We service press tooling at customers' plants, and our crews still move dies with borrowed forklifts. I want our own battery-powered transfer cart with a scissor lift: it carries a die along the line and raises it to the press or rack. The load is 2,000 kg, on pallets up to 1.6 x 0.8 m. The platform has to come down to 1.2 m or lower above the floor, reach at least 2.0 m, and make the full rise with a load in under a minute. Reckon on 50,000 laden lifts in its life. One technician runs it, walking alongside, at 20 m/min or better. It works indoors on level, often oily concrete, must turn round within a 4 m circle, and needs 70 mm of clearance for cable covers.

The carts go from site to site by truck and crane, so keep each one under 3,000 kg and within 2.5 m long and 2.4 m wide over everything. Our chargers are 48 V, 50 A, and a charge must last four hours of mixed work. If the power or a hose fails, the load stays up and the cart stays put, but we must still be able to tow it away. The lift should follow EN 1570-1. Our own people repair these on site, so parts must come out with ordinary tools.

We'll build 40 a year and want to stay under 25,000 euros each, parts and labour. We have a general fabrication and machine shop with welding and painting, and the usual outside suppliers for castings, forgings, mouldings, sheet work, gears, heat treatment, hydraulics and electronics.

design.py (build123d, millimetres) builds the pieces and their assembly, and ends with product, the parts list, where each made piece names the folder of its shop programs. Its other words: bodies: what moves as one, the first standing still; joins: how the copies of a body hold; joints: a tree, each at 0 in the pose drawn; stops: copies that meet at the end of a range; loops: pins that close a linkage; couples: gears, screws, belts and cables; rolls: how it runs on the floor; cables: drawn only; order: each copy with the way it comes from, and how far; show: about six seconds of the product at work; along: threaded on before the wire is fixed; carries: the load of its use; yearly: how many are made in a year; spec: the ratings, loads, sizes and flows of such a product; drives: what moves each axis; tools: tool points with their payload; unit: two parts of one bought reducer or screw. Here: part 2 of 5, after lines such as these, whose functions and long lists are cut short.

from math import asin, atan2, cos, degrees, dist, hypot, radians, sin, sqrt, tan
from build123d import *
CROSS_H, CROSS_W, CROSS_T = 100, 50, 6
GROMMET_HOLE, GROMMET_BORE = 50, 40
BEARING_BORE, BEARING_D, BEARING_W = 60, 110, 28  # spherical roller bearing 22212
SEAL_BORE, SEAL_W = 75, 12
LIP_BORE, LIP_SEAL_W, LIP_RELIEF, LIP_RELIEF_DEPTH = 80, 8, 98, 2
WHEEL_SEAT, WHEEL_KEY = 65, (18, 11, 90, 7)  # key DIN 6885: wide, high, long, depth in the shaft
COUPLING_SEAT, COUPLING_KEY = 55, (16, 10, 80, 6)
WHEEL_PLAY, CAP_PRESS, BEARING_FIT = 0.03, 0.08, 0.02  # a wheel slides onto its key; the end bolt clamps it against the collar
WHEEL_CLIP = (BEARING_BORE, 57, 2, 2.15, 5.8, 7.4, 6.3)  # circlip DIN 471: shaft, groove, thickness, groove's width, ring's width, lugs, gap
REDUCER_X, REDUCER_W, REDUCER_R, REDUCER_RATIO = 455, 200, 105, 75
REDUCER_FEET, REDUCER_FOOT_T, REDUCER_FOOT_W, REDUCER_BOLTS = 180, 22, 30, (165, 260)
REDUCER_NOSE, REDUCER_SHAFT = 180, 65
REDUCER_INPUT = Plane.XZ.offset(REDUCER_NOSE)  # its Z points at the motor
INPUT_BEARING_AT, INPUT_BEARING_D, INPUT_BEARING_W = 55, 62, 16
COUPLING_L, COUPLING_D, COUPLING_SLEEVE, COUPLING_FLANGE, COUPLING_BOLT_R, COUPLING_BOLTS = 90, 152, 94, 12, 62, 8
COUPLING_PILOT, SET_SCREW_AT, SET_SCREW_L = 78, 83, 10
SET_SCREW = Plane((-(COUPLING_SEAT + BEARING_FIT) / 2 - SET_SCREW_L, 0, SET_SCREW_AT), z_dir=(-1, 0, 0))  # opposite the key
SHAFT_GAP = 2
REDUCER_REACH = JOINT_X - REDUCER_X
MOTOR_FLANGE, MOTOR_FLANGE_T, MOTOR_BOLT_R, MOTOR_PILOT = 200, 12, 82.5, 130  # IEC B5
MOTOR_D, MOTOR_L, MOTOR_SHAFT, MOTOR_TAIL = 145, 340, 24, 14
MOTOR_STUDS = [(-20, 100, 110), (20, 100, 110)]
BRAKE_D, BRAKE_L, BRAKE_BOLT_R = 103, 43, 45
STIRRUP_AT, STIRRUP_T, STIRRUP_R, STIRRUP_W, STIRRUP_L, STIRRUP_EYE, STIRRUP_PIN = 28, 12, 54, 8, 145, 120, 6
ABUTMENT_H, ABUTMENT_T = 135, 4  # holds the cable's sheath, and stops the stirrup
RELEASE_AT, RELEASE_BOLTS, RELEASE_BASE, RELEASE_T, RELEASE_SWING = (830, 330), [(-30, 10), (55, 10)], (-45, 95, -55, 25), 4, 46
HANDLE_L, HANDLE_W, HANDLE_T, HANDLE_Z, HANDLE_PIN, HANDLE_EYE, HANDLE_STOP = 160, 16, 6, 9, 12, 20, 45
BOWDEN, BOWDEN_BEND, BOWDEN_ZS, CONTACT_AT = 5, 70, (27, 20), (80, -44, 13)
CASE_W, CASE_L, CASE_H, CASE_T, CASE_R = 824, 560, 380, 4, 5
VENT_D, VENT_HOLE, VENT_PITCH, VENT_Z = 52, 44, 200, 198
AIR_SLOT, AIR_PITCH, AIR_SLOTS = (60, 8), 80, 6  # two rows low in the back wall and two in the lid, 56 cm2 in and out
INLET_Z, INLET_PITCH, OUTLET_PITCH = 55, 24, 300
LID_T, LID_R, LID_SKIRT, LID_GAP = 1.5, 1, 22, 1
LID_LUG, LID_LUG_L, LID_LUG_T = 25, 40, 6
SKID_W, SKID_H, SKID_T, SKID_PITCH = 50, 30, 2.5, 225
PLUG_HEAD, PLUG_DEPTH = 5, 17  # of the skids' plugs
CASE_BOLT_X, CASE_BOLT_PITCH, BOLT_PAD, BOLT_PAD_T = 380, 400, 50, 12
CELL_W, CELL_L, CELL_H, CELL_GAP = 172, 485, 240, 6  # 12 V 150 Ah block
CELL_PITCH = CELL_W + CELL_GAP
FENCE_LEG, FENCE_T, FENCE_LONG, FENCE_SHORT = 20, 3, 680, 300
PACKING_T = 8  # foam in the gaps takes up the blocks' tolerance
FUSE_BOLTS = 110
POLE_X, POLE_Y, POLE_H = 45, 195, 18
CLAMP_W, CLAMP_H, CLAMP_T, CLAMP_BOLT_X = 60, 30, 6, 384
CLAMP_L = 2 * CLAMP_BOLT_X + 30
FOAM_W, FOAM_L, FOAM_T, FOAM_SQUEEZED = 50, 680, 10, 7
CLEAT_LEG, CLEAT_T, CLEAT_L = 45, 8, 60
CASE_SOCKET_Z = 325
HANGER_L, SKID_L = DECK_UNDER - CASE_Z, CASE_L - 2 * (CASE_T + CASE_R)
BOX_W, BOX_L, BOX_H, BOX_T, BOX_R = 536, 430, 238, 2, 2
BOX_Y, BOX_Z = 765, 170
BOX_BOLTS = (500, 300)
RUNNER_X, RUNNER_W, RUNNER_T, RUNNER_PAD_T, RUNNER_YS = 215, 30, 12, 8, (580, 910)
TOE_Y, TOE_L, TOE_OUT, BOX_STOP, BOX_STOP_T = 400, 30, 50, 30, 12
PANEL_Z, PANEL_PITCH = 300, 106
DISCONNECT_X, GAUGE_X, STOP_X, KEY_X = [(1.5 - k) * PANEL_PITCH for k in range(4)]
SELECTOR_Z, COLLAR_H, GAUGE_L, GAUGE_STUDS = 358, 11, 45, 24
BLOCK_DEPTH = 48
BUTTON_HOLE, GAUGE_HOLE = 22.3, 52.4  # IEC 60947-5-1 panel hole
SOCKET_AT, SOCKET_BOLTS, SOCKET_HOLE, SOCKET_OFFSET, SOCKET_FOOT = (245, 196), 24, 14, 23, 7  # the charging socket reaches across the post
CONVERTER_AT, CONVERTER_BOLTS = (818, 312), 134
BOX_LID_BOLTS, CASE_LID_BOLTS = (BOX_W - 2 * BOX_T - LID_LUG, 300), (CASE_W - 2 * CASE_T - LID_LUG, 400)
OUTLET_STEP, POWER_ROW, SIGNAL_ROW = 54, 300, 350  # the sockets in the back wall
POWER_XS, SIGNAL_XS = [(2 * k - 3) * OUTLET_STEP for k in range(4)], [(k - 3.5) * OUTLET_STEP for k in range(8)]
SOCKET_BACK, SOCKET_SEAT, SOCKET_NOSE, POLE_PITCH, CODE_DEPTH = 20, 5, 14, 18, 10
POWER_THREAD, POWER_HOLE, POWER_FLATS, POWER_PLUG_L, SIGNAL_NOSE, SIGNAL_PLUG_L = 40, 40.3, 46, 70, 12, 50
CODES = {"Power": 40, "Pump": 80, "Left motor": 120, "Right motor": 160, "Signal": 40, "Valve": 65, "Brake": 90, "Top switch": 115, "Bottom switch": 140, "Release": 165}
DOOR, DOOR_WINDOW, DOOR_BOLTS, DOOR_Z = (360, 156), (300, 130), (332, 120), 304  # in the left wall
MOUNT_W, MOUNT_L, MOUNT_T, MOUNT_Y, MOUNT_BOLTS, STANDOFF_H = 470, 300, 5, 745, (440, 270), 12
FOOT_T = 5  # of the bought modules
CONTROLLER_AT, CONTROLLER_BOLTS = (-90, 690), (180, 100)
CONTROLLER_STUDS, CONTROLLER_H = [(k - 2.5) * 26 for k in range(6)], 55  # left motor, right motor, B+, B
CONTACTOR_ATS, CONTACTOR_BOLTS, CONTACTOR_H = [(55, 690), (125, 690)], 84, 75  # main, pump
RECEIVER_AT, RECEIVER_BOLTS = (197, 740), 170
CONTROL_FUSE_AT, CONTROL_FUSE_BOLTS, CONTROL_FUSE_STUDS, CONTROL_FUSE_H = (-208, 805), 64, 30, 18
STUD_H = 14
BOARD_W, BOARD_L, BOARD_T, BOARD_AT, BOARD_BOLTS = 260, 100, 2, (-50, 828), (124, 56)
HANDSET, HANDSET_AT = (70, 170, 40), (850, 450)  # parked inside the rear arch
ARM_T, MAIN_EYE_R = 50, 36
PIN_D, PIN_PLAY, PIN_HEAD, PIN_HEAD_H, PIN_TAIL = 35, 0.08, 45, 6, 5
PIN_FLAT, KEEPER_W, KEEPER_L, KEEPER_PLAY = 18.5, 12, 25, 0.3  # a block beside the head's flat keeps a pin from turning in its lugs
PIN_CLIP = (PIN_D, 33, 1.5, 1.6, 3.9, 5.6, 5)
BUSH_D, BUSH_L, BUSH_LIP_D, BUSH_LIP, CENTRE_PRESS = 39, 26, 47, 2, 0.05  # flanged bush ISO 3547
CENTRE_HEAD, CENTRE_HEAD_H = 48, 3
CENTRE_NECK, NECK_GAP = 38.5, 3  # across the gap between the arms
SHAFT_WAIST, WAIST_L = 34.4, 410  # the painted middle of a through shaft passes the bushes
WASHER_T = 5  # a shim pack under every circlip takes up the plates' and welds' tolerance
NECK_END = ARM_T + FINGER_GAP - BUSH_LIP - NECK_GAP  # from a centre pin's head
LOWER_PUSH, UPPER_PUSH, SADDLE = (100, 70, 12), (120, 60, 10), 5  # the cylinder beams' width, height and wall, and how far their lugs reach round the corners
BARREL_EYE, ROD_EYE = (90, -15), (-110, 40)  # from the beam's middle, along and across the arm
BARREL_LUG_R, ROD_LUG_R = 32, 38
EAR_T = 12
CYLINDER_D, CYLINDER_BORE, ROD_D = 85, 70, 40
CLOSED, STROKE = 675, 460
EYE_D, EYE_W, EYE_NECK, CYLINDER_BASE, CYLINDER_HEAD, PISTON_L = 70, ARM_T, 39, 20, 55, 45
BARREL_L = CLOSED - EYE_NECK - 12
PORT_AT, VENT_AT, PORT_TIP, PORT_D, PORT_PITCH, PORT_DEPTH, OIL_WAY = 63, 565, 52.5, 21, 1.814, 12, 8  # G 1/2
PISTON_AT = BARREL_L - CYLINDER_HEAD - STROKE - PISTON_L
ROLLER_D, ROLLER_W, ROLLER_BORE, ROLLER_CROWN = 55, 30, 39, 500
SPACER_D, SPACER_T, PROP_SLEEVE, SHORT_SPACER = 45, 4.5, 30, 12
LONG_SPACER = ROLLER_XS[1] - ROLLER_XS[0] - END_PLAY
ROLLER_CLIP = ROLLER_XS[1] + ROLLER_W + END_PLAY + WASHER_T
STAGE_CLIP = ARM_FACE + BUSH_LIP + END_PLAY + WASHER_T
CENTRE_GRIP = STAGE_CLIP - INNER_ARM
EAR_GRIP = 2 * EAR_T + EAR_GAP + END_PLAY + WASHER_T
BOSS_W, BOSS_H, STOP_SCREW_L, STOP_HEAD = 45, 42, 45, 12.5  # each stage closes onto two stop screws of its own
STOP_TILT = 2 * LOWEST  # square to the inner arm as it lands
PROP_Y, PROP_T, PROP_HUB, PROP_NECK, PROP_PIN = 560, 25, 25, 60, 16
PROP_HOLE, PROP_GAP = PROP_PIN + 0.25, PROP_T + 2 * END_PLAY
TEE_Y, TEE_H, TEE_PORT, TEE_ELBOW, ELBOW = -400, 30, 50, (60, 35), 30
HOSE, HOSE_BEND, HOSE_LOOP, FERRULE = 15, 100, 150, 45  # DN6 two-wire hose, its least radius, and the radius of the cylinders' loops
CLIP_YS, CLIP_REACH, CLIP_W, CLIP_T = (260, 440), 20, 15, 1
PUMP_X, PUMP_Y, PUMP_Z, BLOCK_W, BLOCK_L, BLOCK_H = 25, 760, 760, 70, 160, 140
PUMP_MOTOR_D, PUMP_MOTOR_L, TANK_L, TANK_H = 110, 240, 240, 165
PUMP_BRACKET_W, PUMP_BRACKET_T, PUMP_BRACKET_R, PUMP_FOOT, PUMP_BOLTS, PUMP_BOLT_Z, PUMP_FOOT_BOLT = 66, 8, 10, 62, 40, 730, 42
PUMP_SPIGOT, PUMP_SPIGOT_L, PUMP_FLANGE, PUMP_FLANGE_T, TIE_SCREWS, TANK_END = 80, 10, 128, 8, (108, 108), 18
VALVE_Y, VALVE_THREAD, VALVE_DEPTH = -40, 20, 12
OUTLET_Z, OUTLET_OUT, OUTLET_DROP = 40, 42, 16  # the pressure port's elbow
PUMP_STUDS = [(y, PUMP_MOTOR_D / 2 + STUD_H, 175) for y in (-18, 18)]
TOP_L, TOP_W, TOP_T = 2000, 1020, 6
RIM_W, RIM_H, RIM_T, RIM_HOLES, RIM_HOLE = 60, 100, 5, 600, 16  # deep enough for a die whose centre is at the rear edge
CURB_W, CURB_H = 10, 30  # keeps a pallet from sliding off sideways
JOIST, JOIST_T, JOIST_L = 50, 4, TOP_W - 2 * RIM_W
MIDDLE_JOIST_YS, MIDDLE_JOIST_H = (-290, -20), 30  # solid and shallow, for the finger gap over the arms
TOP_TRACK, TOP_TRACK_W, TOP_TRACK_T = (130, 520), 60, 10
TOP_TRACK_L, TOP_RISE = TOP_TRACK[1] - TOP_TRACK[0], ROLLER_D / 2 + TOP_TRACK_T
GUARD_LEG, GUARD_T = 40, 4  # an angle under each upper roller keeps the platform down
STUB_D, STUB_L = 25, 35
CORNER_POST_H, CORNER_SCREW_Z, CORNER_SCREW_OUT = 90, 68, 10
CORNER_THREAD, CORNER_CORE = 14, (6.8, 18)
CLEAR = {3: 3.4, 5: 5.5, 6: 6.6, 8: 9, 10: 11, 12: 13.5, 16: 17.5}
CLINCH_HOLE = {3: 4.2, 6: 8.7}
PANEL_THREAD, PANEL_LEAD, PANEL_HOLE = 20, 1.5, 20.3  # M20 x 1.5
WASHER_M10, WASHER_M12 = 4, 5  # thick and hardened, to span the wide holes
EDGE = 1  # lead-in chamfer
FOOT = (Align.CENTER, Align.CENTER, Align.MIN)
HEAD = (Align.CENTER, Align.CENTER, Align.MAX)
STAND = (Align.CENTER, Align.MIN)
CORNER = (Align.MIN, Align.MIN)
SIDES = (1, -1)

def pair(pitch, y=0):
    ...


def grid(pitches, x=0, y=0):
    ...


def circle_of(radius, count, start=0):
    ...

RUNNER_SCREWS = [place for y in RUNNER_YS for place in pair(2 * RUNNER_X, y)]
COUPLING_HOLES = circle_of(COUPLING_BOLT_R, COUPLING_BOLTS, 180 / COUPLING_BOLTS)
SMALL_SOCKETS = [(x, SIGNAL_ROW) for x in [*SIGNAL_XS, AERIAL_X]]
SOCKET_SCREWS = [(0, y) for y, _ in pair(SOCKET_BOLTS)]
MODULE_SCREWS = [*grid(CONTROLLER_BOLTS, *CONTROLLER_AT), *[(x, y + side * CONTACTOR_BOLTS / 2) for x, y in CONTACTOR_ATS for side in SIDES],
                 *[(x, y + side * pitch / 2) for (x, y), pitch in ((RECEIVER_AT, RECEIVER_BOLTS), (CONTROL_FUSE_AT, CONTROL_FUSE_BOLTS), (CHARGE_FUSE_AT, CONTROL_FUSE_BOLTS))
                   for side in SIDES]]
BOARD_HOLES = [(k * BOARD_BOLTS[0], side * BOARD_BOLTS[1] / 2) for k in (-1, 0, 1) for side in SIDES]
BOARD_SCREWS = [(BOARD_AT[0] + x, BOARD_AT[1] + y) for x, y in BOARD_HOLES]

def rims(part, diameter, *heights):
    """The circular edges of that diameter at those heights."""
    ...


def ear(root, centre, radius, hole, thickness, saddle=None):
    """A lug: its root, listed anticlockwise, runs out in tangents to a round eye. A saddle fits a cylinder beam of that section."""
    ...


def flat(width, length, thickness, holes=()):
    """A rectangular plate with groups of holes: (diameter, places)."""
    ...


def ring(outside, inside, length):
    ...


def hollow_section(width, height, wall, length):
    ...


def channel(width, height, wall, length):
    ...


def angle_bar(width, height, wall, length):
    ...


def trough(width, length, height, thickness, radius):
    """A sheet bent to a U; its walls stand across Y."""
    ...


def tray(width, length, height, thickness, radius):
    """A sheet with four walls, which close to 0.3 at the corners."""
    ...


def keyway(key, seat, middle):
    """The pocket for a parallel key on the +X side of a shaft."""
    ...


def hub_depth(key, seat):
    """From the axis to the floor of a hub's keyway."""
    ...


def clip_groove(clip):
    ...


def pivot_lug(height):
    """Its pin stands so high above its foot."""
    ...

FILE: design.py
def make_rod_lug():
    width, height, _ = UPPER_PUSH
    near, far = SADDLE - width / 2, width / 4
    return ear([(near, 2 - height / 2), (near, 0), (far, 0), (far, height / 2 + 15)], ROD_EYE, ROD_LUG_R, PIN_D, EAR_T, UPPER_PUSH)


def make_stop_boss():
    """Its top is z = 0; its mitred foot stands on a cross member."""
    with BuildPart() as boss:
        Box(BOSS_W, BOSS_W, 2 * BOSS_H, align=HEAD)
        split(bisect_by=Plane((0, 0, -BOSS_H), z_dir=(-sin(radians(STOP_TILT)), 0, cos(radians(STOP_TILT)))))
        Hole(20 / 2)
    return boss.part


def headed_pin(grip, head, height):
    with BuildPart() as pin:
        Cylinder((PIN_D - PIN_PLAY) / 2, grip + PIN_TAIL, align=FOOT)
        Cylinder(head / 2, height, align=HEAD)
        chamfer(rims(pin, PIN_D - PIN_PLAY, grip + PIN_TAIL) + rims(pin, head, -height), EDGE)
        with Locations((0, 0, grip)):
            add(clip_groove(PIN_CLIP), mode=Mode.SUBTRACT)
    return pin.part


def make_centre_pin():
    """Its seat is pressed into the outer arm; the inner arm's bush runs on its journal."""
    with BuildPart() as pin:
        add(headed_pin(CENTRE_GRIP, CENTRE_HEAD, CENTRE_HEAD_H))
        Cylinder(CENTRE_NECK / 2, NECK_END, align=FOOT)
        Cylinder((BUSH_D + CENTRE_PRESS) / 2, ARM_T, align=FOOT)
        chamfer(rims(pin, CENTRE_NECK, NECK_END), EDGE)
        chamfer(rims(pin, BUSH_D + CENTRE_PRESS, ARM_T), EDGE / 4)
    return pin.part


def make_pivot_pin():
    """For the fixed pivots and the cylinders' eyes."""
    with BuildPart() as pin:
        add(headed_pin(EAR_GRIP, PIN_HEAD, PIN_HEAD_H))
        split(bisect_by=Plane.YZ.offset(-PIN_FLAT))
    return pin.part


def make_pin_keeper():
    return flat(KEEPER_W, KEEPER_L, PIN_HEAD_H)


def through_shaft(clip_at):
    """A ground bar with a circlip groove at each end."""
    half = clip_at + PIN_TAIL
    with BuildPart() as shaft:
        Cylinder((PIN_D - PIN_PLAY) / 2, 2 * half)
        chamfer(rims(shaft, PIN_D - PIN_PLAY, half, -half), EDGE)
        with Locations((0, 0, -WAIST_L / 2)):
            add(ring(PIN_D, SHAFT_WAIST, WAIST_L), mode=Mode.SUBTRACT)
        with Locations((0, 0, clip_at), (0, 0, -clip_at - PIN_CLIP[3])):
            add(clip_groove(PIN_CLIP), mode=Mode.SUBTRACT)
    return shaft.part


def make_stage_shaft():
    return through_shaft(STAGE_CLIP)


def make_roller_shaft():
    return through_shaft(ROLLER_CLIP)


def make_roller():
    """Crowned, so that it doesn't ride on an edge when its shaft bends."""
    with BuildPart() as roller:
        with BuildSketch(Plane.XZ):
            with Locations((ROLLER_BORE / 2, 0)):
                Rectangle(ROLLER_D, ROLLER_W, align=CORNER)
            with Locations((ROLLER_D / 2 - ROLLER_CROWN, ROLLER_W / 2)):
                Circle(ROLLER_CROWN, mode=Mode.INTERSECT)
        revolve(axis=Axis.Z)
        chamfer(rims(roller, ROLLER_BORE, ROLLER_W), EDGE)
    return roller.part


def make_prop_sleeve():
    return ring(SPACER_D, SPACER_D - 2 * SPACER_T, PROP_SLEEVE)


def make_long_spacer():
    return ring(SPACER_D, SPACER_D - 2 * SPACER_T, LONG_SPACER)


def make_short_spacer():
    return ring(SPACER_D, SPACER_D - 2 * SPACER_T, SHORT_SPACER)


# Platform

def make_top_plate():
    return flat(TOP_W, TOP_L, TOP_T)


def rim_tube(length):
    """Mitred at both ends; +X is the outside."""
    with BuildPart() as tube:
        with Locations((0, 0, -length / 2)):
            add(hollow_section(RIM_W, RIM_H, RIM_T, length))
        split(bisect_by=Plane((RIM_W / 2, 0, length / 2), z_dir=(1, 0, -1)))
        split(bisect_by=Plane((RIM_W / 2, 0, -length / 2), z_dir=(1, 0, 1)))
    return tube.part


def make_side_rim():
    return rim_tube(TOP_L)


def make_front_rim():
    return rim_tube(TOP_W)


def make_rear_rim():
    with BuildPart() as tube:
        add(make_front_rim())
        with Locations(*[Plane.YZ.offset(RIM_W / 2) * Pos(0, z) for z, _ in pair(RIM_HOLES)]):
            Hole(RIM_HOLE / 2, 2 * RIM_T)
    return tube.part


def make_joist():
    return hollow_section(JOIST, JOIST, JOIST_T, JOIST_L)


def make_middle_joist():
    return flat(JOIST, MIDDLE_JOIST_H, JOIST_L)


def make_top_track():
    return flat(TOP_TRACK_W, TOP_TRACK_L, TOP_TRACK_T)


def make_roller_guard():
    return angle_bar(GUARD_LEG, GUARD_LEG, GUARD_T, TOP_TRACK_L)


def make_platform_lug():
    return pivot_lug(TOP_RISE)


def make_side_curb():
    """Runs from post to post."""
    return flat(CURB_W, TOP_L - 2 * JOIST, CURB_H)


def make_rim_stub():
    with BuildPart() as stub:
        Cylinder(STUB_D / 2, STUB_L, align=FOOT)
    return stub.part


def make_corner_post():
    with BuildPart() as post:
        Box(JOIST, JOIST, CORNER_POST_H, align=FOOT)
        with Locations(Plane.XZ.offset(JOIST / 2) * Pos(0, CORNER_SCREW_Z)):
            Hole(8 / 2, CORNER_THREAD)
            Hole(CORNER_CORE[0] / 2, CORNER_CORE[1])
    return post.part


# Battery case and control box

def make_battery_case():
    with BuildPart() as case:
        add(trough(CASE_W, CASE_L, CASE_H, CASE_T, CASE_R))
        with BuildSketch(Plane.XZ):
            with Locations((0, VENT_Z)):
                with GridLocations(VENT_PITCH, VENT_PITCH, 3, 2):
                    Circle(VENT_HOLE / 2)
        extrude(amount=CASE_L, mode=Mode.SUBTRACT)
        with BuildSketch(Plane.XZ):
            with Locations((0, CASE_SOCKET_Z)):
                Circle(POWER_HOLE / 2)
            with Locations((0, INLET_Z)):
                with GridLocations(AIR_PITCH, INLET_PITCH, AIR_SLOTS, 2):
                    SlotOverall(*AIR_SLOT)
        extrude(amount=-CASE_L, mode=Mode.SUBTRACT)
        with Locations(*grid((2 * CASE_BOLT_X, CASE_BOLT_PITCH))):
            Hole(CLEAR[10] / 2)
    return case.part


def make_case_side():
    with BuildPart() as side:
        with BuildSketch() as outline:
            Rectangle(CASE_L - 2 * CASE_T, CASE_H - CASE_T, align=STAND)
            fillet(outline.vertices().group_by(Axis.Y)[0], CASE_R)
        extrude(amount=CASE_T)
    return side.part


def lid(width, length, bolts):
    """Lies open side up; it goes over a box of that size."""
    with BuildPart() as cover:
        add(tray(width + 2 * (LID_T + LID_GAP), length + 2 * (LID_T + LID_GAP), LID_SKIRT, LID_T, LID_R))
        with Locations(*grid(bolts)):
            Hole(CLEAR[6] / 2)
    return cover.part


def make_lid_lug():
    return flat(LID_LUG, LID_LUG_L, LID_LUG_T, [(6, [(0, 0)])])


def make_case_lid():
    with BuildPart() as cover:
        add(lid(CASE_W, CASE_L, CASE_LID_BOLTS))
        with BuildSketch():
            with GridLocations(AIR_PITCH, OUTLET_PITCH, AIR_SLOTS, 2):
                SlotOverall(*AIR_SLOT)
        extrude(amount=LID_T, mode=Mode.SUBTRACT)
    return cover.part


def make_skid():
    return hollow_section(SKID_W, SKID_H, SKID_T, SKID_L)


def make_bolt_pad():
    return flat(BOLT_PAD - 10, BOLT_PAD, BOLT_PAD_T, [(10, [(0, 0)])])


def make_long_fence():
    return angle_bar(FENCE_LEG, FENCE_LEG, FENCE_T, FENCE_LONG)


def make_short_fence():
    return angle_bar(FENCE_LEG, FENCE_LEG, FENCE_T, FENCE_SHORT)


def make_clamp_cleat():
    with BuildPart() as cleat:
        add(angle_bar(CLEAT_LEG, CLEAT_LEG, CLEAT_T, CLEAT_L))
        with Locations(Plane.XZ * Pos(CASE_W / 2 - CASE_T - CLAMP_BOLT_X, CLEAT_L / 2)):
            Hole(8 / 2)
    return cleat.part


def make_battery_clamp():
    with BuildPart() as bar:
        add(channel(CLAMP_W, CLAMP_H, CLAMP_T, CLAMP_L))
        with Locations(*[Plane.XZ * Pos(0, CLAMP_L / 2 + z) for z, _ in pair(2 * CLAMP_BOLT_X)]):
            Hole(CLEAR[8] / 2)
        with Locations(*[Plane.XZ * Pos(0, CLAMP_L / 2 + CELL_PITCH + z) for z, _ in pair(FUSE_BOLTS)]):
            Hole(5 / 2)
    return bar.part


def make_control_box():
    with BuildPart() as box:
        add(tray(BOX_W, BOX_L, BOX_H, BOX_T, BOX_R))  # the corner seams, which are welded shut, are drawn open
        with BuildSketch(Plane.XZ * Pos(0, -BOX_Z)):  # the panel
            with Locations(*[(x, PANEL_Z) for x in (DISCONNECT_X, STOP_X, KEY_X)], (STOP_X, SELECTOR_Z)):
                Circle(BUTTON_HOLE / 2)
            with Locations((GAUGE_X, PANEL_Z)):
                Circle(GAUGE_HOLE / 2)
            with Locations(SOCKET_AT):
                Circle(SOCKET_HOLE / 2)
                with Locations(*SOCKET_SCREWS):
                    Circle(CLEAR[5] / 2)
        extrude(amount=-BOX_L, mode=Mode.SUBTRACT)
        with BuildSketch(Plane.XZ * Pos(0, -BOX_Z)):
            with Locations(*SMALL_SOCKETS):
                Circle(PANEL_HOLE / 2)
            with Locations(*[(x, POWER_ROW) for x in POWER_XS]):
                Circle(POWER_HOLE / 2)
        extrude(amount=BOX_L, mode=Mode.SUBTRACT)
        with BuildSketch(Plane.YZ * Pos(0, DOOR_Z - BOX_Z)):
            RectangleRounded(*DOOR_WINDOW, 8)
            with Locations(*grid(DOOR_BOLTS)):
                Circle(CLINCH_HOLE[6] / 2)
        extrude(amount=-BOX_W, mode=Mode.SUBTRACT)
        with BuildSketch(Plane.YZ * Pos(CONVERTER_AT[0] - BOX_Y, CONVERTER_AT[1] - BOX_Z)):
            with Locations(*pair(CONVERTER_BOLTS)):
                Circle(CLEAR[5] / 2)
        extrude(amount=BOX_W, mode=Mode.SUBTRACT)
        with Locations(*grid(BOX_BOLTS), *grid(MOUNT_BOLTS, 0, MOUNT_Y - BOX_Y), *[(x, y - BOX_Y) for x, y in RUNNER_SCREWS]):
            Hole(CLINCH_HOLE[6] / 2)
    return box.part


def make_box_lid():
    return lid(BOX_W, BOX_L, BOX_LID_BOLTS)


def make_runner_pad():
    pitch = RUNNER_YS[1] - RUNNER_YS[0]
    return flat(RUNNER_W, pitch + RUNNER_W, RUNNER_PAD_T, [(CLEAR[8], [(0, y) for y, _ in pair(pitch)])])


def make_box_runner():
    """The origin is at the front of its toe, which points along +X."""
    holes = [(0, y - TOE_Y) for y in RUNNER_YS]
    side, end = RUNNER_W / 2, holes[1][1] + RUNNER_W / 2
    with BuildPart() as runner:
        with BuildSketch() as outline:
            Polygon((-side, 0), (TOE_OUT, 0), (TOE_OUT, TOE_L), (side, TOE_L), (side, end), (-side, end), align=None)
            fillet(outline.vertices(), RUNNER_T / 3)
            with Locations(*holes):
                Circle(CLEAR[6] / 2, mode=Mode.SUBTRACT)
        extrude(amount=RUNNER_T / 2, both=True)
    return runner.part


def make_service_door():
    with BuildPart() as door:
        add(flat(*DOOR, BOX_T, [(CLEAR[6], grid(DOOR_BOLTS))]))
        fillet(door.edges().filter_by(Axis.Z).filter_by(lambda edge: abs(edge.center().X) > DOOR[0] / 2 - 1), 6)
    return door.part


def make_mounting_plate():
    holes = [(CLEAR[6], grid(MOUNT_BOLTS, 0, MOUNT_Y)), (5, MODULE_SCREWS), (CLINCH_HOLE[3], BOARD_SCREWS)]
    return flat(MOUNT_W, MOUNT_L, MOUNT_T, [(d, [(x, y - MOUNT_Y) for x, y in places]) for d, places in holes])


def make_relay_board():
    return flat(BOARD_W, BOARD_L, BOARD_T, [(3.2, BOARD_HOLES)])


# Bought: fasteners

def cap_screw(size, length, head, key):
    with BuildPart() as screw:
        Cylinder(size / 2, length, align=HEAD)
        Cylinder(head / 2, size, align=FOOT)
        with BuildSketch(Plane.XY.offset(size)):
            RegularPolygon(key / 2, 6, major_radius=False)
        extrude(amount=-size / 2, mode=Mode.SUBTRACT)
    return screw.part


def button_screw(size, length, head, height, key):
    with BuildPart() as screw:
        Cylinder(head / 2, height, align=FOOT)
        fillet(rims(screw, head, height), 0.8 * height)
        Cylinder(size / 2, length, align=HEAD)
        with BuildSketch(Plane.XY.offset(height)):
            RegularPolygon(key / 2, 6, major_radius=False)
        extrude(amount=-0.6 * height, mode=Mode.SUBTRACT)
    return screw.part


def hexagon(flats, height, bore=0):
    with BuildPart() as nut:
        with BuildSketch():
            RegularPolygon(flats / 2, 6, major_radius=False)
            if bore:
                Circle(bore / 2, mode=Mode.SUBTRACT)
        extrude(amount=height)
    return nut.part


def hex_bolt(size, length, flats, height):
    with BuildPart() as bolt:
        add(hexagon(flats, height))
        Cylinder(size / 2, length, align=HEAD)
    return bolt.part


def make_screw_m12():
    return cap_screw(12, 60, 18, 10)


def make_long_screw_m10():
    return cap_screw(10, 35, 16, 8)


def make_screw_m10():
    return cap_screw(10, 30, 16, 8)


def make_short_screw_m10():
    return cap_screw(10, 20, 16, 8)


def make_tie_screw():
    return cap_screw(8, 90, 13, 6)


def make_screw_m8():
    return cap_screw(8, 20, 13, 6)


def make_screw_m5():
    return cap_screw(5, 12, 8.5, 4)


def make_brake_screw():
    return cap_screw(5, 50, 8.5, 4)


def make_tee_screw():
    return cap_screw(8, 40, 13, 6)


def make_button_screw_m8():
    return button_screw(8, 16, 14, 4.4, 5)


def make_button_screw_m6():
    return button_screw(6, 12, 10.5, 3.3, 4)


def make_runner_screw():
    return button_screw(6, 30, 10.5, 3.3, 4)


def make_button_screw_m5():
    return button_screw(5, 10, 9.5, 2.75, 3)


def make_board_screw():
    return button_screw(3, 8, 5.7, 1.65, 2)


def make_bolt_m16():
    return hex_bolt(16, 50, 24, 10)


def make_base_bolt():
    return hex_bolt(16, 45, 24, 10)


def make_bolt_m10():
    return hex_bolt(10, 40, 16, 6.4)


def make_stop_screw():
    return hex_bolt(20, STOP_SCREW_L, 30, STOP_HEAD)


def make_set_screw():
    with BuildPart() as screw:
        Cylinder(8 / 2, SET_SCREW_L, align=HEAD)
        chamfer(rims(screw, 8, -SET_SCREW_L), 0.6)
        with BuildSketch():
            RegularPolygon(4 / 2, 6, major_radius=False)
        extrude(amount=-4, mode=Mode.SUBTRACT)
    return screw.part


def make_nut_m8():
    return hexagon(13, 6.8, 8)


def insert_nut(size, flats, height, collar):
    """A nut that a nylon ring locks."""
    with BuildPart() as nut:
        add(hexagon(flats, height))
        with Locations((0, 0, height)):
            Cone(0.47 * flats, 0.4 * flats, collar, align=FOOT)
        Hole(size / 2)
    return nut.part


def make_nut_m16():
    return insert_nut(16, 24, 14.8, 4.8)


def make_nut_m10():
    return insert_nut(10, 16, 8.4, 3)


def make_nut_m12():
    return insert_nut(12, 18, 10.8, 3.6)


def make_washer_m12():
    return ring(24, 13, 2.5)


def make_large_washer_m12():
    return ring(35, 13, WASHER_M12)


def make_large_washer_m10():
    return ring(28, 10.5, WASHER_M10)


def make_lock_nut():
    return hexagon(30, 10, 20)


def make_clinch_nut():
    with BuildPart() as nut:
        Cylinder(11 / 2, 4, align=FOOT)
        Cylinder(CLINCH_HOLE[6] / 2, 0.9, align=HEAD)
        Hole(6 / 2)
    return nut.part


def make_plate_standoff():
    return ring(CLINCH_HOLE[6], 6, STANDOFF_H)


def make_board_standoff():
    return ring(CLINCH_HOLE[3], 3, STANDOFF_H)


def make_prop_screw():
    """The origin is the shoulder's end."""
    with BuildPart() as screw:
        Cylinder(12 / 2, 18, align=HEAD)
        Cylinder(PROP_PIN / 2, PROP_GAP + 2 * EAR_T, align=FOOT)
        with Locations((0, 0, PROP_GAP + 2 * EAR_T)):
            Cylinder(24 / 2, 11, align=FOOT)
        with BuildSketch(screw.faces().sort_by(Axis.Z)[-1]):
            RegularPolygon(8 / 2, 6, major_radius=False)
        extrude(amount=-6, mode=Mode.SUBTRACT)
    return screw.part


def circlip(clip):
    _, groove, thickness, _, width, lug, gap = clip
    inner, lug_w, plier = groove / 2, 5, 2.5
    across = (gap + lug_w) / 2
    with BuildPart() as spring:
        with BuildSketch() as outline:
            with Locations((0, 0.2 * width)):
                Circle(inner + 0.8 * width)
            with Locations(*pair(2 * across, -0.6 * inner)):
                Rectangle(lug_w, inner + lug, align=(Align.CENTER, Align.MAX))
            Circle(inner + lug, mode=Mode.INTERSECT)
            Circle(inner, mode=Mode.SUBTRACT)
            Rectangle(gap, inner + 2 * lug, align=(Align.CENTER, Align.MAX), mode=Mode.SUBTRACT)
            fillet(outline.vertices(), 0.15 * width)
            with Locations(*pair(2 * across, -sqrt((inner + lug - plier) ** 2 - across ** 2))):
                Circle(plier / 2, mode=Mode.SUBTRACT)
        extrude(amount=thickness)
    return spring.part


def make_pin_circlip():
    return circlip(PIN_CLIP)


def make_wheel_circlip():
    return circlip(WHEEL_CLIP)


def make_pin_washer():
    return ring(PIN_HEAD, PIN_D + 0.1, WASHER_T)


def parallel_key(size):
    with BuildPart() as key:
        with BuildSketch():
            SlotOverall(size[2], size[0])
        extrude(amount=size[1])
        chamfer(key.edges().group_by(Axis.Z)[0] + key.edges().group_by(Axis.Z)[-1], 0.5)
    return key.part


def make_wheel_key():
    return parallel_key(WHEEL_KEY)


def make_coupling_key():
    return parallel_key(COUPLING_KEY)


# Bought: bearings, seals and the travel drive

def make_bearing_inner():
    with BuildPart() as race:
        Cylinder(74 / 2, BEARING_W, align=FOOT)
        with Locations((0, 0, 3)):
            Cylinder(99.9 / 2, BEARING_W - 6, align=FOOT)  # the rollers
        Hole((BEARING_BORE + BEARING_FIT) / 2)
    return race.part


def make_bearing_outer():
    with BuildPart() as race:
        add(ring(BEARING_D, 96, BEARING_W))
        with Locations((0, 0, 2.95)):
            Cylinder(100 / 2, BEARING_W - 5.9, align=FOOT, mode=Mode.SUBTRACT)
    return race.part


def lip_seal(bore, outside, width):
    with BuildPart() as seal:
        add(ring(outside, bore, width))
        with Locations((0, 0, width / 4)):
            add(ring(outside - 5, bore + 5, width), mode=Mode.SUBTRACT)
    return seal.part


def make_hub_seal():
    return lip_seal(SEAL_BORE, BEARING_D, SEAL_W)


def make_shaft_seal():
    return lip_seal(BEARING_BORE, LIP_BORE, LIP_SEAL_W)


def make_arm_bush():
    with BuildPart() as bush:
        with Locations((0, 0, BUSH_LIP - BUSH_L)):
            Cylinder(BUSH_D / 2, BUSH_L, align=FOOT)
        chamfer(rims(bush, BUSH_D, BUSH_LIP - BUSH_L), EDGE, EDGE * tan(radians(20)), reference=bush.faces().filter_by(GeomType.CYLINDER)[0])
        Cylinder(BUSH_LIP_D / 2, BUSH_LIP, align=FOOT)
        Hole(PIN_D / 2)
        fillet(rims(bush, PIN_D, BUSH_LIP), 0.9 * BUSH_LIP)  # the bend
        with Locations((0, -BUSH_LIP_D / 2, 0)):
            Box(0.1 + 0.008 * BUSH_D, BUSH_LIP_D, 3 * BUSH_L, mode=Mode.SUBTRACT)  # the joint
    return bush.part


def make_roller_bush():
    return ring(ROLLER_BORE, PIN_D, ROLLER_W)


def make_grease_nipple():
    with BuildPart() as nipple:
        add(hex_bolt(6, 5.5, 7, 3))
        Cylinder(2.2, 8, align=FOOT)
        with Locations((0, 0, 8)):
            Sphere(3.2)
    return nipple.part


def make_angled_nipple():
    """Its head points along -X."""
    with BuildPart() as nipple:
        add(hex_bolt(6, 5.5, 9, 12.5))
        with Locations(Location((0, 0, 8), (0, -90, 0))):
            Cylinder(2.45, 9, align=FOOT)
        with Locations((-9, 0, 8)):
            Sphere(3.2)
    return nipple.part

def make_coupling_half():
    with BuildPart() as half:
        Cylinder(COUPLING_D / 2, COUPLING_FLANGE, align=FOOT)
        Cylinder(COUPLING_SLEEVE / 2, COUPLING_L - 14, align=FOOT)
        Cylinder(COUPLING_PILOT / 2, COUPLING_L, align=FOOT)
        Hole((COUPLING_SEAT + BEARING_FIT) / 2)
        Box(hub_depth(COUPLING_KEY, COUPLING_SEAT), COUPLING_KEY[0], COUPLING_L, align=(Align.MIN, Align.CENTER, Align.MIN), mode=Mode.SUBTRACT)
        with Locations(*COUPLING_HOLES):
            Hole(CLEAR[10] / 2)
        with Locations(SET_SCREW):
            Hole(8 / 2, SET_SCREW_L + 2)
    return half.part


def make_reducer_case():
    """The output shaft lies along X, the feet point up."""
    with BuildPart() as case:
        with BuildSketch(Plane.YZ) as side:
            Polygon((-REDUCER_R, -REDUCER_R), (REDUCER_R, -REDUCER_R), (REDUCER_R, REDUCER_FEET), (-REDUCER_R, REDUCER_FEET), align=None)
            fillet(side.vertices().group_by(Axis.Y)[0], REDUCER_R / 2)
        extrude(amount=REDUCER_W / 2, both=True)
        with Locations((0, 0, REDUCER_FEET)):
            Box(REDUCER_W, REDUCER_BOLTS[1] + REDUCER_FOOT_W, REDUCER_FOOT_T, align=HEAD)
        with Locations(REDUCER_INPUT):
            Cylinder(MOTOR_FLANGE / 2, 20, align=HEAD)
            Cylinder(110 / 2, REDUCER_NOSE - REDUCER_R, align=HEAD)
            Hole(MOTOR_PILOT / 2, 4)
            Hole(40.1 / 2, REDUCER_NOSE)
            with Locations((0, 0, -INPUT_BEARING_AT)):
                Cylinder((INPUT_BEARING_D + 0.1) / 2, INPUT_BEARING_W + 0.1, mode=Mode.SUBTRACT)
            with PolarLocations(MOTOR_BOLT_R, 4, 45):
                Hole(10 / 2, 20)
        with Locations(Plane.YZ):
            Cylinder(REDUCER_R - 12, REDUCER_W - 40, mode=Mode.SUBTRACT)
            Hole((REDUCER_SHAFT + 0.1) / 2)
        with Locations(*[(x, y, REDUCER_FEET) for x, y in grid(REDUCER_BOLTS)]):
            Hole(CLEAR[12] / 2, REDUCER_FOOT_T)
    return case.part


def make_reducer_output():
    seat = REDUCER_REACH - COUPLING_L
    with BuildPart() as shaft:
        Cylinder((COUPLING_SEAT + BEARING_FIT) / 2, REDUCER_REACH - SHAFT_GAP, align=FOOT)
        with Locations((0, 0, seat)):
            Cylinder(REDUCER_SHAFT / 2, seat + REDUCER_W / 2, align=HEAD)
        Cylinder(75 / 2, REDUCER_W - 40.2)
        with Locations((0, 0, 21)):
            Cylinder(REDUCER_R - 15, 30, align=FOOT)  # the wheel of the last stage
        add(keyway(COUPLING_KEY, COUPLING_SEAT, seat + (COUPLING_L - SHAFT_GAP) / 2))
    return shaft.part


def make_reducer_input():
    with BuildPart() as pinion:
        with Locations((0, 0, -5)):
            Cylinder(40 / 2, REDUCER_NOSE - 45, align=HEAD)
        with Locations((0, 0, -INPUT_BEARING_AT)):
            Cylinder(INPUT_BEARING_D / 2, INPUT_BEARING_W)
        Hole(MOTOR_SHAFT / 2, 55)
        Box(MOTOR_SHAFT / 2 + 3.3, 8, 55, align=(Align.MIN, Align.CENTER, Align.MAX), mode=Mode.SUBTRACT)
    return pinion.part


def make_motor_stator():
    with BuildPart() as stator:
        Cylinder(MOTOR_FLANGE / 2, MOTOR_FLANGE_T, align=FOOT)
        Cylinder((MOTOR_PILOT - 0.05) / 2, 3.5, align=HEAD)
        Cylinder(MOTOR_D / 2, MOTOR_L, align=FOOT)
        with Locations((0, MOTOR_D / 2, MOTOR_STUDS[0][2])):
            Box(70, 2 * (MOTOR_STUDS[0][1] - STUD_H) - MOTOR_D, 70)
        with Locations(*[Location(stud, (-90, 0, 0)) for stud in MOTOR_STUDS]):
            Cylinder(4, STUD_H, align=HEAD)
        with Locations((0, 0, 25)):
            Cylinder(96 / 2, MOTOR_L - 50, align=FOOT, mode=Mode.SUBTRACT)
        Hole(30.1 / 2)
        with PolarLocations(MOTOR_BOLT_R, 4, 45):
            Cylinder(CLEAR[10] / 2, MOTOR_FLANGE_T, align=FOOT, mode=Mode.SUBTRACT)
        with Locations(*[(x, y, MOTOR_L) for x, y in circle_of(BRAKE_BOLT_R, 3, 90)]):
            Hole(5 / 2, 12)
    return stator.part


def make_motor_rotor():
    with BuildPart() as rotor:
        Cylinder(30 / 2, MOTOR_L, align=FOOT)
        with Locations((0, 0, 25.1)):
            Cylinder(94 / 2, MOTOR_L - 50.2, align=FOOT)
        Cylinder(MOTOR_SHAFT / 2, 50, align=HEAD)
        add(keyway((8, 7, 40, 4), MOTOR_SHAFT, -27))
        Cylinder(MOTOR_TAIL / 2, MOTOR_L + 25, align=FOOT)
        add(keyway((5, 5, 16, 3), MOTOR_TAIL, MOTOR_L + 12))
    return rotor.part


def make_brake_body():
    with BuildPart() as brake:
        Cylinder(BRAKE_D / 2, BRAKE_L, align=FOOT)
        with BuildSketch():
            Rectangle(20, ABUTMENT_H, align=STAND)
            with Locations((0, STIRRUP_EYE)):
                Circle(BOWDEN / 2 + 0.1, mode=Mode.SUBTRACT)
        extrude(amount=ABUTMENT_T)
        with Locations(Plane.YZ * Pos(0, STIRRUP_AT)):
            Cylinder(STIRRUP_PIN / 2, 2 * (STIRRUP_R + STIRRUP_W))
        with Locations((0, 0, BRAKE_L)):
            Box(STIRRUP_W, STIRRUP_R + STIRRUP_W, BRAKE_L - STIRRUP_AT - STIRRUP_T / 2, align=(Align.CENTER, Align.MIN, Align.MAX))  # the stirrup's rest
        Cylinder(78 / 2, 7.4, align=FOOT, mode=Mode.SUBTRACT)
        Hole(31 / 2)
        with Locations(*circle_of(BRAKE_BOLT_R, 3, 90)):
            Hole(CLEAR[5] / 2)
    return brake.part


def make_brake_disc():
    with BuildPart() as disc:
        with Locations((0, 0, 0.2)):
            Cylinder(76 / 2, 7, align=FOOT)
            Cylinder(28 / 2, 20, align=FOOT)
        Hole(MOTOR_TAIL / 2)
        Box(MOTOR_TAIL / 2 + 2.3, 5, BRAKE_L, align=(Align.MIN, Align.CENTER, Align.MIN), mode=Mode.SUBTRACT)
    return disc.part


def make_brake_stirrup():
    """The origin is between its two pivots. The pull rods that lift the armature aren't drawn."""
    with BuildPart() as stirrup:
        with BuildSketch():
            Circle(STIRRUP_R + STIRRUP_W)
            Rectangle(STIRRUP_W, STIRRUP_L, align=STAND)
            Circle(STIRRUP_R, mode=Mode.SUBTRACT)
            with Locations((0, -STIRRUP_W)):
                Rectangle(2 * BRAKE_D, BRAKE_D, align=(Align.CENTER, Align.MAX), mode=Mode.SUBTRACT)
        extrude(amount=STIRRUP_T / 2, both=True)
        with Locations(Plane.YZ):
            Cylinder(STIRRUP_PIN / 2 + 0.05, 2 * BRAKE_D, mode=Mode.SUBTRACT)
    return stirrup.part


def make_release_base():
    """The handle hangs from the origin toward -Y, and the cables leave along +X. Its latch isn't drawn."""
    (rear, front, low, high), top = RELEASE_BASE, HANDLE_Z + HANDLE_T
    stop = radians(RELEASE_SWING / 2) + asin((HANDLE_W / 2 + 4) / HANDLE_STOP)
    with BuildPart() as base:
        with BuildSketch():
            with Locations((rear, low)):
                RectangleRounded(front - rear, high - low, 5, align=CORNER)
            with Locations(*RELEASE_BOLTS):
                Circle(CLEAR[8] / 2, mode=Mode.SUBTRACT)
        extrude(amount=RELEASE_T)
        Cylinder(HANDLE_PIN / 2, top + 0.1, align=FOOT)
        Cylinder(HANDLE_PIN / 2 + 4, HANDLE_Z - 0.1, align=FOOT)
        with Locations((0, 0, top + 0.1)):
            Cylinder(HANDLE_PIN / 2 + 4, 2, align=FOOT)
        with Locations(*pair(2 * HANDLE_STOP * sin(stop), -HANDLE_STOP * cos(stop))):
            Cylinder(4, top, align=FOOT)
        with Locations((CONTACT_AT[0], CONTACT_AT[1], 0)):
            Box(35, 20, 22, align=(Align.MAX, Align.CENTER, Align.MIN))  # the contact
        with Locations((front - 6, -HANDLE_EYE, 0)):
            Box(12, 16, BOWDEN_ZS[0] + 6, align=FOOT)  # the sheaths' abutment
        with Locations(*[Plane.YZ.offset(front) * Pos(-HANDLE_EYE, z) for z in BOWDEN_ZS]):
            Hole(BOWDEN / 2 + 0.1, 13)
    return base.part


def make_release_handle():
    with BuildPart() as handle:
        with BuildSketch():
            Circle(HANDLE_PIN / 2 + 8)
            SlotCenterPoint((0, -HANDLE_L / 2), (0, 0), HANDLE_W)
            Circle(HANDLE_PIN / 2 + 0.05, mode=Mode.SUBTRACT)
        extrude(amount=HANDLE_T)
        with Locations((0, -HANDLE_EYE, 0)):
            Cylinder(4, BOWDEN_ZS[0] + 4 - HANDLE_Z, align=FOOT)  # takes both nipples
        with Locations((0, -HANDLE_L, 0)):
            Cylinder(HANDLE_W / 2 + 4, 50, align=FOOT)  # the grip
        fillet(rims(handle, HANDLE_W + 8, 50), 6)
    return handle.part


# Bought: hydraulics

def cylinder_eye(way):
    """An eye about Y, with its neck along Z."""
    with BuildPart() as eye:
        with BuildSketch(Plane.XZ):
            Circle(EYE_D / 2)
            Rectangle(0.7 * EYE_D, EYE_NECK, align=(Align.CENTER, Align.MIN if way > 0 else Align.MAX))
            Circle(BUSH_D / 2, mode=Mode.SUBTRACT)
        extrude(amount=EYE_W / 2, both=True)
        chamfer(rims(eye, BUSH_D, 0), BUSH_LIP)
    return eye.part


def make_cylinder_barrel():
    with BuildPart() as barrel:
        with Locations((0, 0, EYE_NECK)):
            Cylinder(CYLINDER_D / 2, BARREL_L - EYE_NECK, align=FOOT)
        chamfer(rims(barrel, CYLINDER_D, EYE_NECK, BARREL_L), 2)
        with Locations(*[Location((0, PORT_TIP, z), (-90, 0, 0)) for z in (PORT_AT, VENT_AT)]):
            Cylinder(32 / 2, 16, align=HEAD)
            Hole(PORT_D / 2, PORT_DEPTH)
            Hole(OIL_WAY / 2, PORT_TIP - ROD_D / 2 - 1)
        with Locations((0, 0, EYE_NECK + CYLINDER_BASE)):
            Cylinder(CYLINDER_BORE / 2, BARREL_L - CYLINDER_HEAD - EYE_NECK - CYLINDER_BASE, align=FOOT, mode=Mode.SUBTRACT)
            Cylinder((ROD_D + 0.1) / 2, BARREL_L, align=FOOT, mode=Mode.SUBTRACT)
        add(cylinder_eye(1))
    return barrel.part


def make_cylinder_rod():
    """The origin is its eye."""
    with BuildPart() as rod:
        add(cylinder_eye(-1))
        with Locations((0, 0, PISTON_AT - CLOSED)):
            Cylinder(ROD_D / 2, CLOSED - EYE_NECK - PISTON_AT, align=FOOT)
            Cylinder((CYLINDER_BORE - 0.1) / 2, PISTON_L, align=FOOT)
    return rod.part


def make_burst_valve():
    with BuildPart() as valve:
        add(hex_bolt(PORT_D, 10, 27, 16))
        Cylinder(20 / 2, ELBOW + 10, align=FOOT)
        with Locations(Plane.XZ * Pos(0, ELBOW)):
            Cylinder(18 / 2, ELBOW, align=FOOT)
    return valve.part


def make_breather():
    return hex_bolt(PORT_D, 10, 24, 9)


def make_hose_tee():
    """The side ports' elbows point along +Y, as the middle port does."""
    with BuildPart() as tee:
        Box(TEE_PORT, TEE_PORT, TEE_H, align=FOOT)
        with Locations((0, 0, TEE_H / 2)):
            with PolarLocations(TEE_PORT / 2, 3, 0, 270):
                add(hexagon(19, TEE_PORT / 2), rotation=(0, 90, 0))
        with Locations(*[Location((x, -10, TEE_H / 2), (-90, 0, 0)) for x, _ in pair(2 * TEE_ELBOW[0])]):
            Box(24, 20, 20, align=FOOT)
            Cylinder(18 / 2, 10 + TEE_ELBOW[1], align=FOOT)
        Hole(CLEAR[8] / 2)
    return tee.part


def make_hose_clip():
    """The origin is under its screw."""
    with BuildPart() as clip:
        with BuildSketch(Plane.XZ):
            with Locations((CLIP_REACH, HOSE / 2 + CLIP_T)):
                Circle(HOSE / 2 + CLIP_T)
            Polygon((-CLIP_W / 2, 0), (CLIP_REACH, 0), (CLIP_REACH, 2 * CLIP_T), (-CLIP_W / 2, 2 * CLIP_T), align=None)
            with Locations((CLIP_REACH, HOSE / 2 + CLIP_T)):
                Circle(HOSE / 2, mode=Mode.SUBTRACT)
        extrude(amount=CLIP_W / 2, both=True)
        Hole(CLEAR[6] / 2)
    return clip.part


def make_valve_block():
    with BuildPart() as block:
        Box(BLOCK_W, BLOCK_L, BLOCK_H)
        with Locations(*[Plane.XZ.offset(BLOCK_L / 2) * Pos(*place) for place in pair(PUMP_BOLTS, PUMP_BOLT_Z - PUMP_Z)]):
            Hole(10 / 2, 26)
        with Locations(Plane.XZ.offset(BLOCK_L / 2) * Pos(0, OUTLET_Z)):
            add(hexagon(22, OUTLET_OUT + 10), rotation=(0, 0, 30))  # the pressure port and its elbow
        with Locations((0, -BLOCK_L / 2 - OUTLET_OUT, OUTLET_Z)):
            Cylinder(18 / 2, OUTLET_DROP, align=HEAD)
        with Locations(*[Plane.YZ.offset(side * (BLOCK_W - PUMP_SPIGOT_L) / 2) for side in SIDES]):
            Cylinder((PUMP_SPIGOT + 0.1) / 2, PUMP_SPIGOT_L, mode=Mode.SUBTRACT)
        with Locations(*[Plane.YZ * Pos(*place) for place in grid(TIE_SCREWS)]):
            Hole(CLEAR[8] / 2)
        with Locations((0, VALVE_Y, BLOCK_H / 2)):
            Hole(VALVE_THREAD / 2, VALVE_DEPTH + 2)
    return block.part


def make_lowering_valve():
    with BuildPart() as valve:
        Cylinder(36 / 2, 42, align=FOOT)
        Cylinder(14 / 2, 52, align=FOOT)  # the hand screw
        Cylinder(VALVE_THREAD / 2, VALVE_DEPTH, align=HEAD)
    return valve.part


def make_pump_motor():
    with BuildPart() as motor:
        Cylinder(PUMP_MOTOR_D / 2, PUMP_MOTOR_L, align=FOOT)
        fillet(rims(motor, PUMP_MOTOR_D, PUMP_MOTOR_L), 12)
        Cylinder(PUMP_MOTOR_D / 2 + 8, 22, align=FOOT)
        Cylinder(PUMP_SPIGOT / 2, PUMP_SPIGOT_L, align=HEAD)
        add(flat(PUMP_FLANGE, PUMP_FLANGE, PUMP_FLANGE_T, [(CLEAR[8], grid(TIE_SCREWS))]))
        with Locations((0, 0, PUMP_MOTOR_L - 55)):
            Cylinder(PUMP_MOTOR_D / 2 + 2, 30)  # the brush band
        with Locations(*[Location(stud, (-90, 0, 0)) for stud in PUMP_STUDS]):
            Cylinder(4, 2 * STUD_H, align=HEAD)
    return motor.part


def make_oil_tank():
    with BuildPart() as tank:
        Box(TANK_H, TANK_H, TANK_L, align=FOOT)
        fillet(tank.edges().filter_by(Axis.Z), 10)
        Cylinder(PUMP_SPIGOT / 2, PUMP_SPIGOT_L, align=HEAD)  # the neck
        with Locations((0, 0, TANK_END)):
            Box(TANK_H - 8, TANK_H - 8, TANK_L - TANK_END - 4, align=FOOT, mode=Mode.SUBTRACT)
        with Locations(*grid(TIE_SCREWS)):
            Cylinder(8 / 2, TANK_END - 2, align=FOOT, mode=Mode.SUBTRACT)
        with Locations(Location((0, TANK_H / 2, TANK_L / 2), (-90, 0, 0))):
            Cylinder(40 / 2, 14, align=FOOT)  # the filler
    return tank.part


# Bought: electrics

def make_battery():
    with BuildPart() as block:
        Box(CELL_W, CELL_L, CELL_H, align=FOOT)
        fillet(block.edges().filter_by(Axis.Z), 6)
        with Locations(*[(x, y, CELL_H) for x, y in pair(2 * POLE_X, POLE_Y)]):
            Cylinder(9, POLE_H, align=FOOT)
    return block.part


def module(foot, body, screws, studs=()):
    """A bought module: its foot with screw holes, its body and the studs on top."""
    with BuildPart() as unit:
        Box(*foot, FOOT_T, align=FOOT)
        Box(*body, align=FOOT)
        fillet(unit.edges().filter_by(Axis.Z), 3)
        with Locations(*screws):
            Hole(CLEAR[5] / 2)
        if studs:
            with Locations(*[(x, y, body[2]) for x, y in studs]):
                Cylinder(4, STUD_H, align=FOOT)
    return unit.part


def make_fuse():
    return module((FUSE_BOLTS + 16, 40), (90, 32, 22), pair(FUSE_BOLTS), pair(62))


def make_control_fuse():
    return module((24, CONTROL_FUSE_BOLTS + 16), (20, 46, CONTROL_FUSE_H), [(0, y) for y, _ in pair(CONTROL_FUSE_BOLTS)], [(0, y) for y, _ in pair(CONTROL_FUSE_STUDS)])


def make_charge_fuse():
    return make_control_fuse()


def make_clamp_foam():
    """As sold; the clamp squeezes it by 30%."""
    with BuildPart() as strip:
        Box(FOAM_L, FOAM_W, FOAM_T, align=HEAD)
    return strip.part


def make_battery_packing():
    """As sold; the blocks squeeze it by a quarter."""
    with BuildPart() as strip:
        Box(FENCE_SHORT, PACKING_T, FENCE_LEG, align=FOOT)
    return strip.part


def make_skid_plug():
    with BuildPart() as plug:
        with BuildSketch():
            RectangleRounded(SKID_W, SKID_H, 1.5 * SKID_T)
        extrude(amount=PLUG_HEAD)
        fillet(plug.edges().group_by(Axis.Z)[-1], 2)
        with Locations((0, 0, -PLUG_DEPTH)):
            add(hollow_section(SKID_W - 2 * SKID_T, SKID_H - 2 * SKID_T, SKID_T, PLUG_DEPTH))
    return plug.part


def make_traction_controller():
    return module((CONTROLLER_BOLTS[0] + 16, CONTROLLER_BOLTS[1] + 16), (160, 108, CONTROLLER_H), grid(CONTROLLER_BOLTS), [(x, -10) for x in CONTROLLER_STUDS])


def make_contactor():
    return module((56, CONTACTOR_BOLTS + 16), (48, 62, CONTACTOR_H), [(0, y) for y, _ in pair(CONTACTOR_BOLTS)], [(0, 16), (0, -16)])


def make_radio_receiver():
    return module((68, RECEIVER_BOLTS + 16), (60, 150, 50), [(0, y) for y, _ in pair(RECEIVER_BOLTS)])


def make_handset():
    """Its magnet back is z = 0; the stop button stands on its face."""
    with BuildPart() as handset:
        Box(*HANDSET, align=FOOT)
        fillet(handset.edges().filter_by(Axis.Z), 15)
        with Locations((0, -20, HANDSET[2])):
            with GridLocations(30, 35, 2, 3):
                Cylinder(18 / 2, 3, align=FOOT)  # forward, reverse, left, right, up, down
    return handset.part


def make_handset_stop():
    with BuildPart() as head:
        Cylinder(16 / 2, 8, align=FOOT)
        with Locations((0, 0, 8)):
            Cylinder(32 / 2, 12, align=FOOT)
        fillet(rims(head, 32, 20), 9)
    return head.part


def make_converter():
    with BuildPart() as converter:
        Box(CONVERTER_BOLTS + 26, 80, 38, align=FOOT)
        with Locations(*pair(CONVERTER_BOLTS)):
            Cylinder(5 / 2, 12, align=FOOT, mode=Mode.SUBTRACT)
    return converter.part


def operator(collar, height):
    """The front of a 22 mm panel device: its collar and threaded barrel."""
    with BuildPart() as front:
        Cylinder(collar / 2, height, align=FOOT)
        chamfer(rims(front, collar, height), EDGE)
        Cylinder(22 / 2, 14, align=HEAD)
    return front.part


def plunger(play=0):
    with BuildPart() as rod:
        Cylinder(10 / 2 + play, 8, align=HEAD)
        with Locations((0, 0, -8)):
            Cylinder(14 / 2 + play, 2, align=HEAD)
    return rod.part


def mushroom_collar(collar):
    with BuildPart() as front:
        add(operator(collar, COLLAR_H))
        with Locations((0, 0, COLLAR_H)):
            add(plunger(0.1), mode=Mode.SUBTRACT)
    return front.part


def mushroom(diameter, stem):
    with BuildPart() as head:
        add(plunger())
        with Locations((0, 0, stem)):
            Cylinder(diameter / 2, 0.4 * diameter, align=FOOT)
        fillet(rims(head, diameter, stem + 0.4 * diameter), 0.3 * diameter)
        Cylinder(diameter / 4, stem, align=FOOT)
    return head.part


def make_stop_collar():
    return mushroom_collar(30)


def make_stop_head():
    return mushroom(40, 10)


def make_disconnect_collar():
    return mushroom_collar(44)


def make_disconnect_head():
    return mushroom(64, 16)


def make_key_switch():
    with BuildPart() as switch:
        add(operator(40, 14))
        with Locations((0, 0, 14)):
            Cylinder(18 / 2, 4, align=FOOT)
            Box(2, 9, 4, align=FOOT, mode=Mode.SUBTRACT)
    return switch.part


def make_lift_selector():
    with BuildPart() as switch:
        add(operator(40, COLLAR_H))
        with BuildSketch(Plane.XY.offset(COLLAR_H)):
            SlotOverall(44, 12, rotation=90)
        extrude(amount=16)
    return switch.part


def switch_block(width, height, depth):
    """Screws onto a 22 mm barrel from behind the panel."""
    with BuildPart() as block:
        Cylinder(30 / 2, 14, align=FOOT)
        with Locations((0, 0, 14)):
            Box(width, height, depth - 14, align=FOOT)
        Cylinder(22 / 2, 14, align=FOOT, mode=Mode.SUBTRACT)
    return block.part


def make_stop_block():
    return switch_block(30, 40, BLOCK_DEPTH)


def make_key_block():
    return switch_block(44, 40, BLOCK_DEPTH)


def make_selector_block():
    return switch_block(30, 40, BLOCK_DEPTH)


def make_disconnect_block():
    with BuildPart() as block:
        add(switch_block(66, 60, 70))
        with Locations(*[(x, y, 70) for x, y in pair(36)]):
            Cylinder(4, STUD_H, align=FOOT)
    return block.part


def make_battery_gauge():
    with BuildPart() as gauge:
        Cylinder(62 / 2, 7, align=FOOT)
        chamfer(rims(gauge, 62, 7), 2)
        with Locations((0, 0, 7)):
            Hole(48 / 2, 2)
        Cylinder(52 / 2, GAUGE_L, align=HEAD)
        with Locations(*[(x, y, -GAUGE_L) for x, y in pair(GAUGE_STUDS)]):
            Cylinder(2, 10, align=HEAD)
    return gauge.part


def make_gauge_nut():
    return ring(64, 52, 10)


def make_charging_socket():
    with BuildPart() as socket:
        Box(18, 36, SOCKET_FOOT, align=FOOT)
        with Locations((SOCKET_OFFSET, 0, SOCKET_FOOT)):
            Box(64, 36, 18, align=FOOT)
        with Locations((SOCKET_OFFSET, 0, SOCKET_FOOT + 18)):
            with GridLocations(16, 0, 2, 1):
                Box(12, 22, 14, align=HEAD, mode=Mode.SUBTRACT)
            with GridLocations(42, 0, 2, 1):
                Hole(4 / 2, 14)  # the pilot contacts
        with Locations(*SOCKET_SCREWS):
            Cylinder(5 / 2, 14, align=FOOT, mode=Mode.SUBTRACT)
    return socket.part


def code_keys(nose, code, play=0):
    """The two keys in a socket's mouth."""
    with BuildSketch() as keys:
        for angle in (90, 90 + code):
            with PolarLocations(0.35 * nose, 1, angle):
                Rectangle(0.16 * nose + play, 0.08 * nose + play)
    return keys.sketch


def panel_socket(nose, foot, flats, code, terminals):
    """The plug's ring screws onto its nose; its terminals stand behind the panel. The contacts aren't drawn."""
    with BuildPart() as socket:
        add(hex_bolt(foot, 9, flats, SOCKET_SEAT))
        Cylinder(nose / 2, SOCKET_SEAT + SOCKET_NOSE, align=FOOT)
        chamfer(rims(socket, nose, SOCKET_SEAT + SOCKET_NOSE), EDGE / 2)
        with BuildSketch(Plane.XY.offset(SOCKET_SEAT + SOCKET_NOSE)):
            Circle(0.35 * nose)
            add(code_keys(nose, code), mode=Mode.SUBTRACT)
        extrude(amount=-CODE_DEPTH, mode=Mode.SUBTRACT)
        with Locations(*terminals):
            Cylinder(10 / 2, SOCKET_BACK, align=HEAD)
    return socket.part


def cable_plug(nose, length, code):
    """The origin is the mouth of its ring, which is drawn as one with its body."""
    with BuildPart() as body:
        Cylinder(nose / 2 + 4, SOCKET_NOSE + 4, align=FOOT)
        Cylinder(nose / 2 + 2, length, align=FOOT)
        fillet(rims(body, nose + 4, length), 3)
        Cylinder(nose / 2, SOCKET_NOSE + 2, align=FOOT, mode=Mode.SUBTRACT)
        with BuildSketch(Plane.XY.offset(SOCKET_NOSE + 2)):
            Circle(0.35 * nose - 0.1)
            add(code_keys(nose, code, 0.2), mode=Mode.SUBTRACT)
        extrude(amount=-CODE_DEPTH - 1)
    return body.part


def two_pole_socket(code):
    return panel_socket(POWER_THREAD, POWER_THREAD, POWER_FLATS, code, pair(POLE_PITCH))


def two_pole_plug(code):
    return cable_plug(POWER_THREAD, POWER_PLUG_L, code)


def m12_socket(code):
    return panel_socket(SIGNAL_NOSE, PANEL_THREAD, 24, code, [(0, 0)])


def m12_plug(code):
    return cable_plug(SIGNAL_NOSE, SIGNAL_PLUG_L, code)


def make_power_socket():
    return two_pole_socket(CODES["Power"])


def make_power_plug():
    return two_pole_plug(CODES["Power"])


def make_pump_socket():
    return two_pole_socket(CODES["Pump"])


def make_pump_plug():
    return two_pole_plug(CODES["Pump"])


def make_left_motor_socket():
    return two_pole_socket(CODES["Left motor"])


def make_left_motor_plug():
    return two_pole_plug(CODES["Left motor"])


def make_right_motor_socket():
    return two_pole_socket(CODES["Right motor"])


def make_right_motor_plug():
    return two_pole_plug(CODES["Right motor"])


def make_signal_socket():
    return m12_socket(CODES["Signal"])


def make_signal_plug():
    return m12_plug(CODES["Signal"])


def make_valve_socket():
    return m12_socket(CODES["Valve"])


def make_valve_plug():
    return m12_plug(CODES["Valve"])


def make_brake_socket():
    return m12_socket(CODES["Brake"])


def make_brake_plug():
    return m12_plug(CODES["Brake"])


def make_top_switch_socket():
    return m12_socket(CODES["Top switch"])


def make_top_switch_plug():
    return m12_plug(CODES["Top switch"])


def make_bottom_switch_socket():
    return m12_socket(CODES["Bottom switch"])


def make_bottom_switch_plug():
    return m12_plug(CODES["Bottom switch"])


def make_release_socket():
    return m12_socket(CODES["Release"])


def make_release_plug():
    return m12_plug(CODES["Release"])


def make_power_nut():
    return hexagon(POWER_FLATS, 5, POWER_THREAD)


def make_socket_nut():
    return hexagon(24, 3, PANEL_THREAD)


def make_aerial():
    with BuildPart() as aerial:
        add(hex_bolt(PANEL_THREAD, 9, 24, SOCKET_SEAT))
        Cone(7, 4, 120, align=FOOT)
    return aerial.part


def grommet(panel):
    with BuildPart() as rubber:
        with Locations((0, 0, -3)):
            Cylinder(GROMMET_HOLE / 2 + 2, panel + 6, align=FOOT)
        add(ring(GROMMET_HOLE + 10, GROMMET_HOLE, panel), mode=Mode.SUBTRACT)
        Hole(GROMMET_BORE / 2)
    return rubber.part


def make_beam_grommet():
    return grommet(CROSS_T)
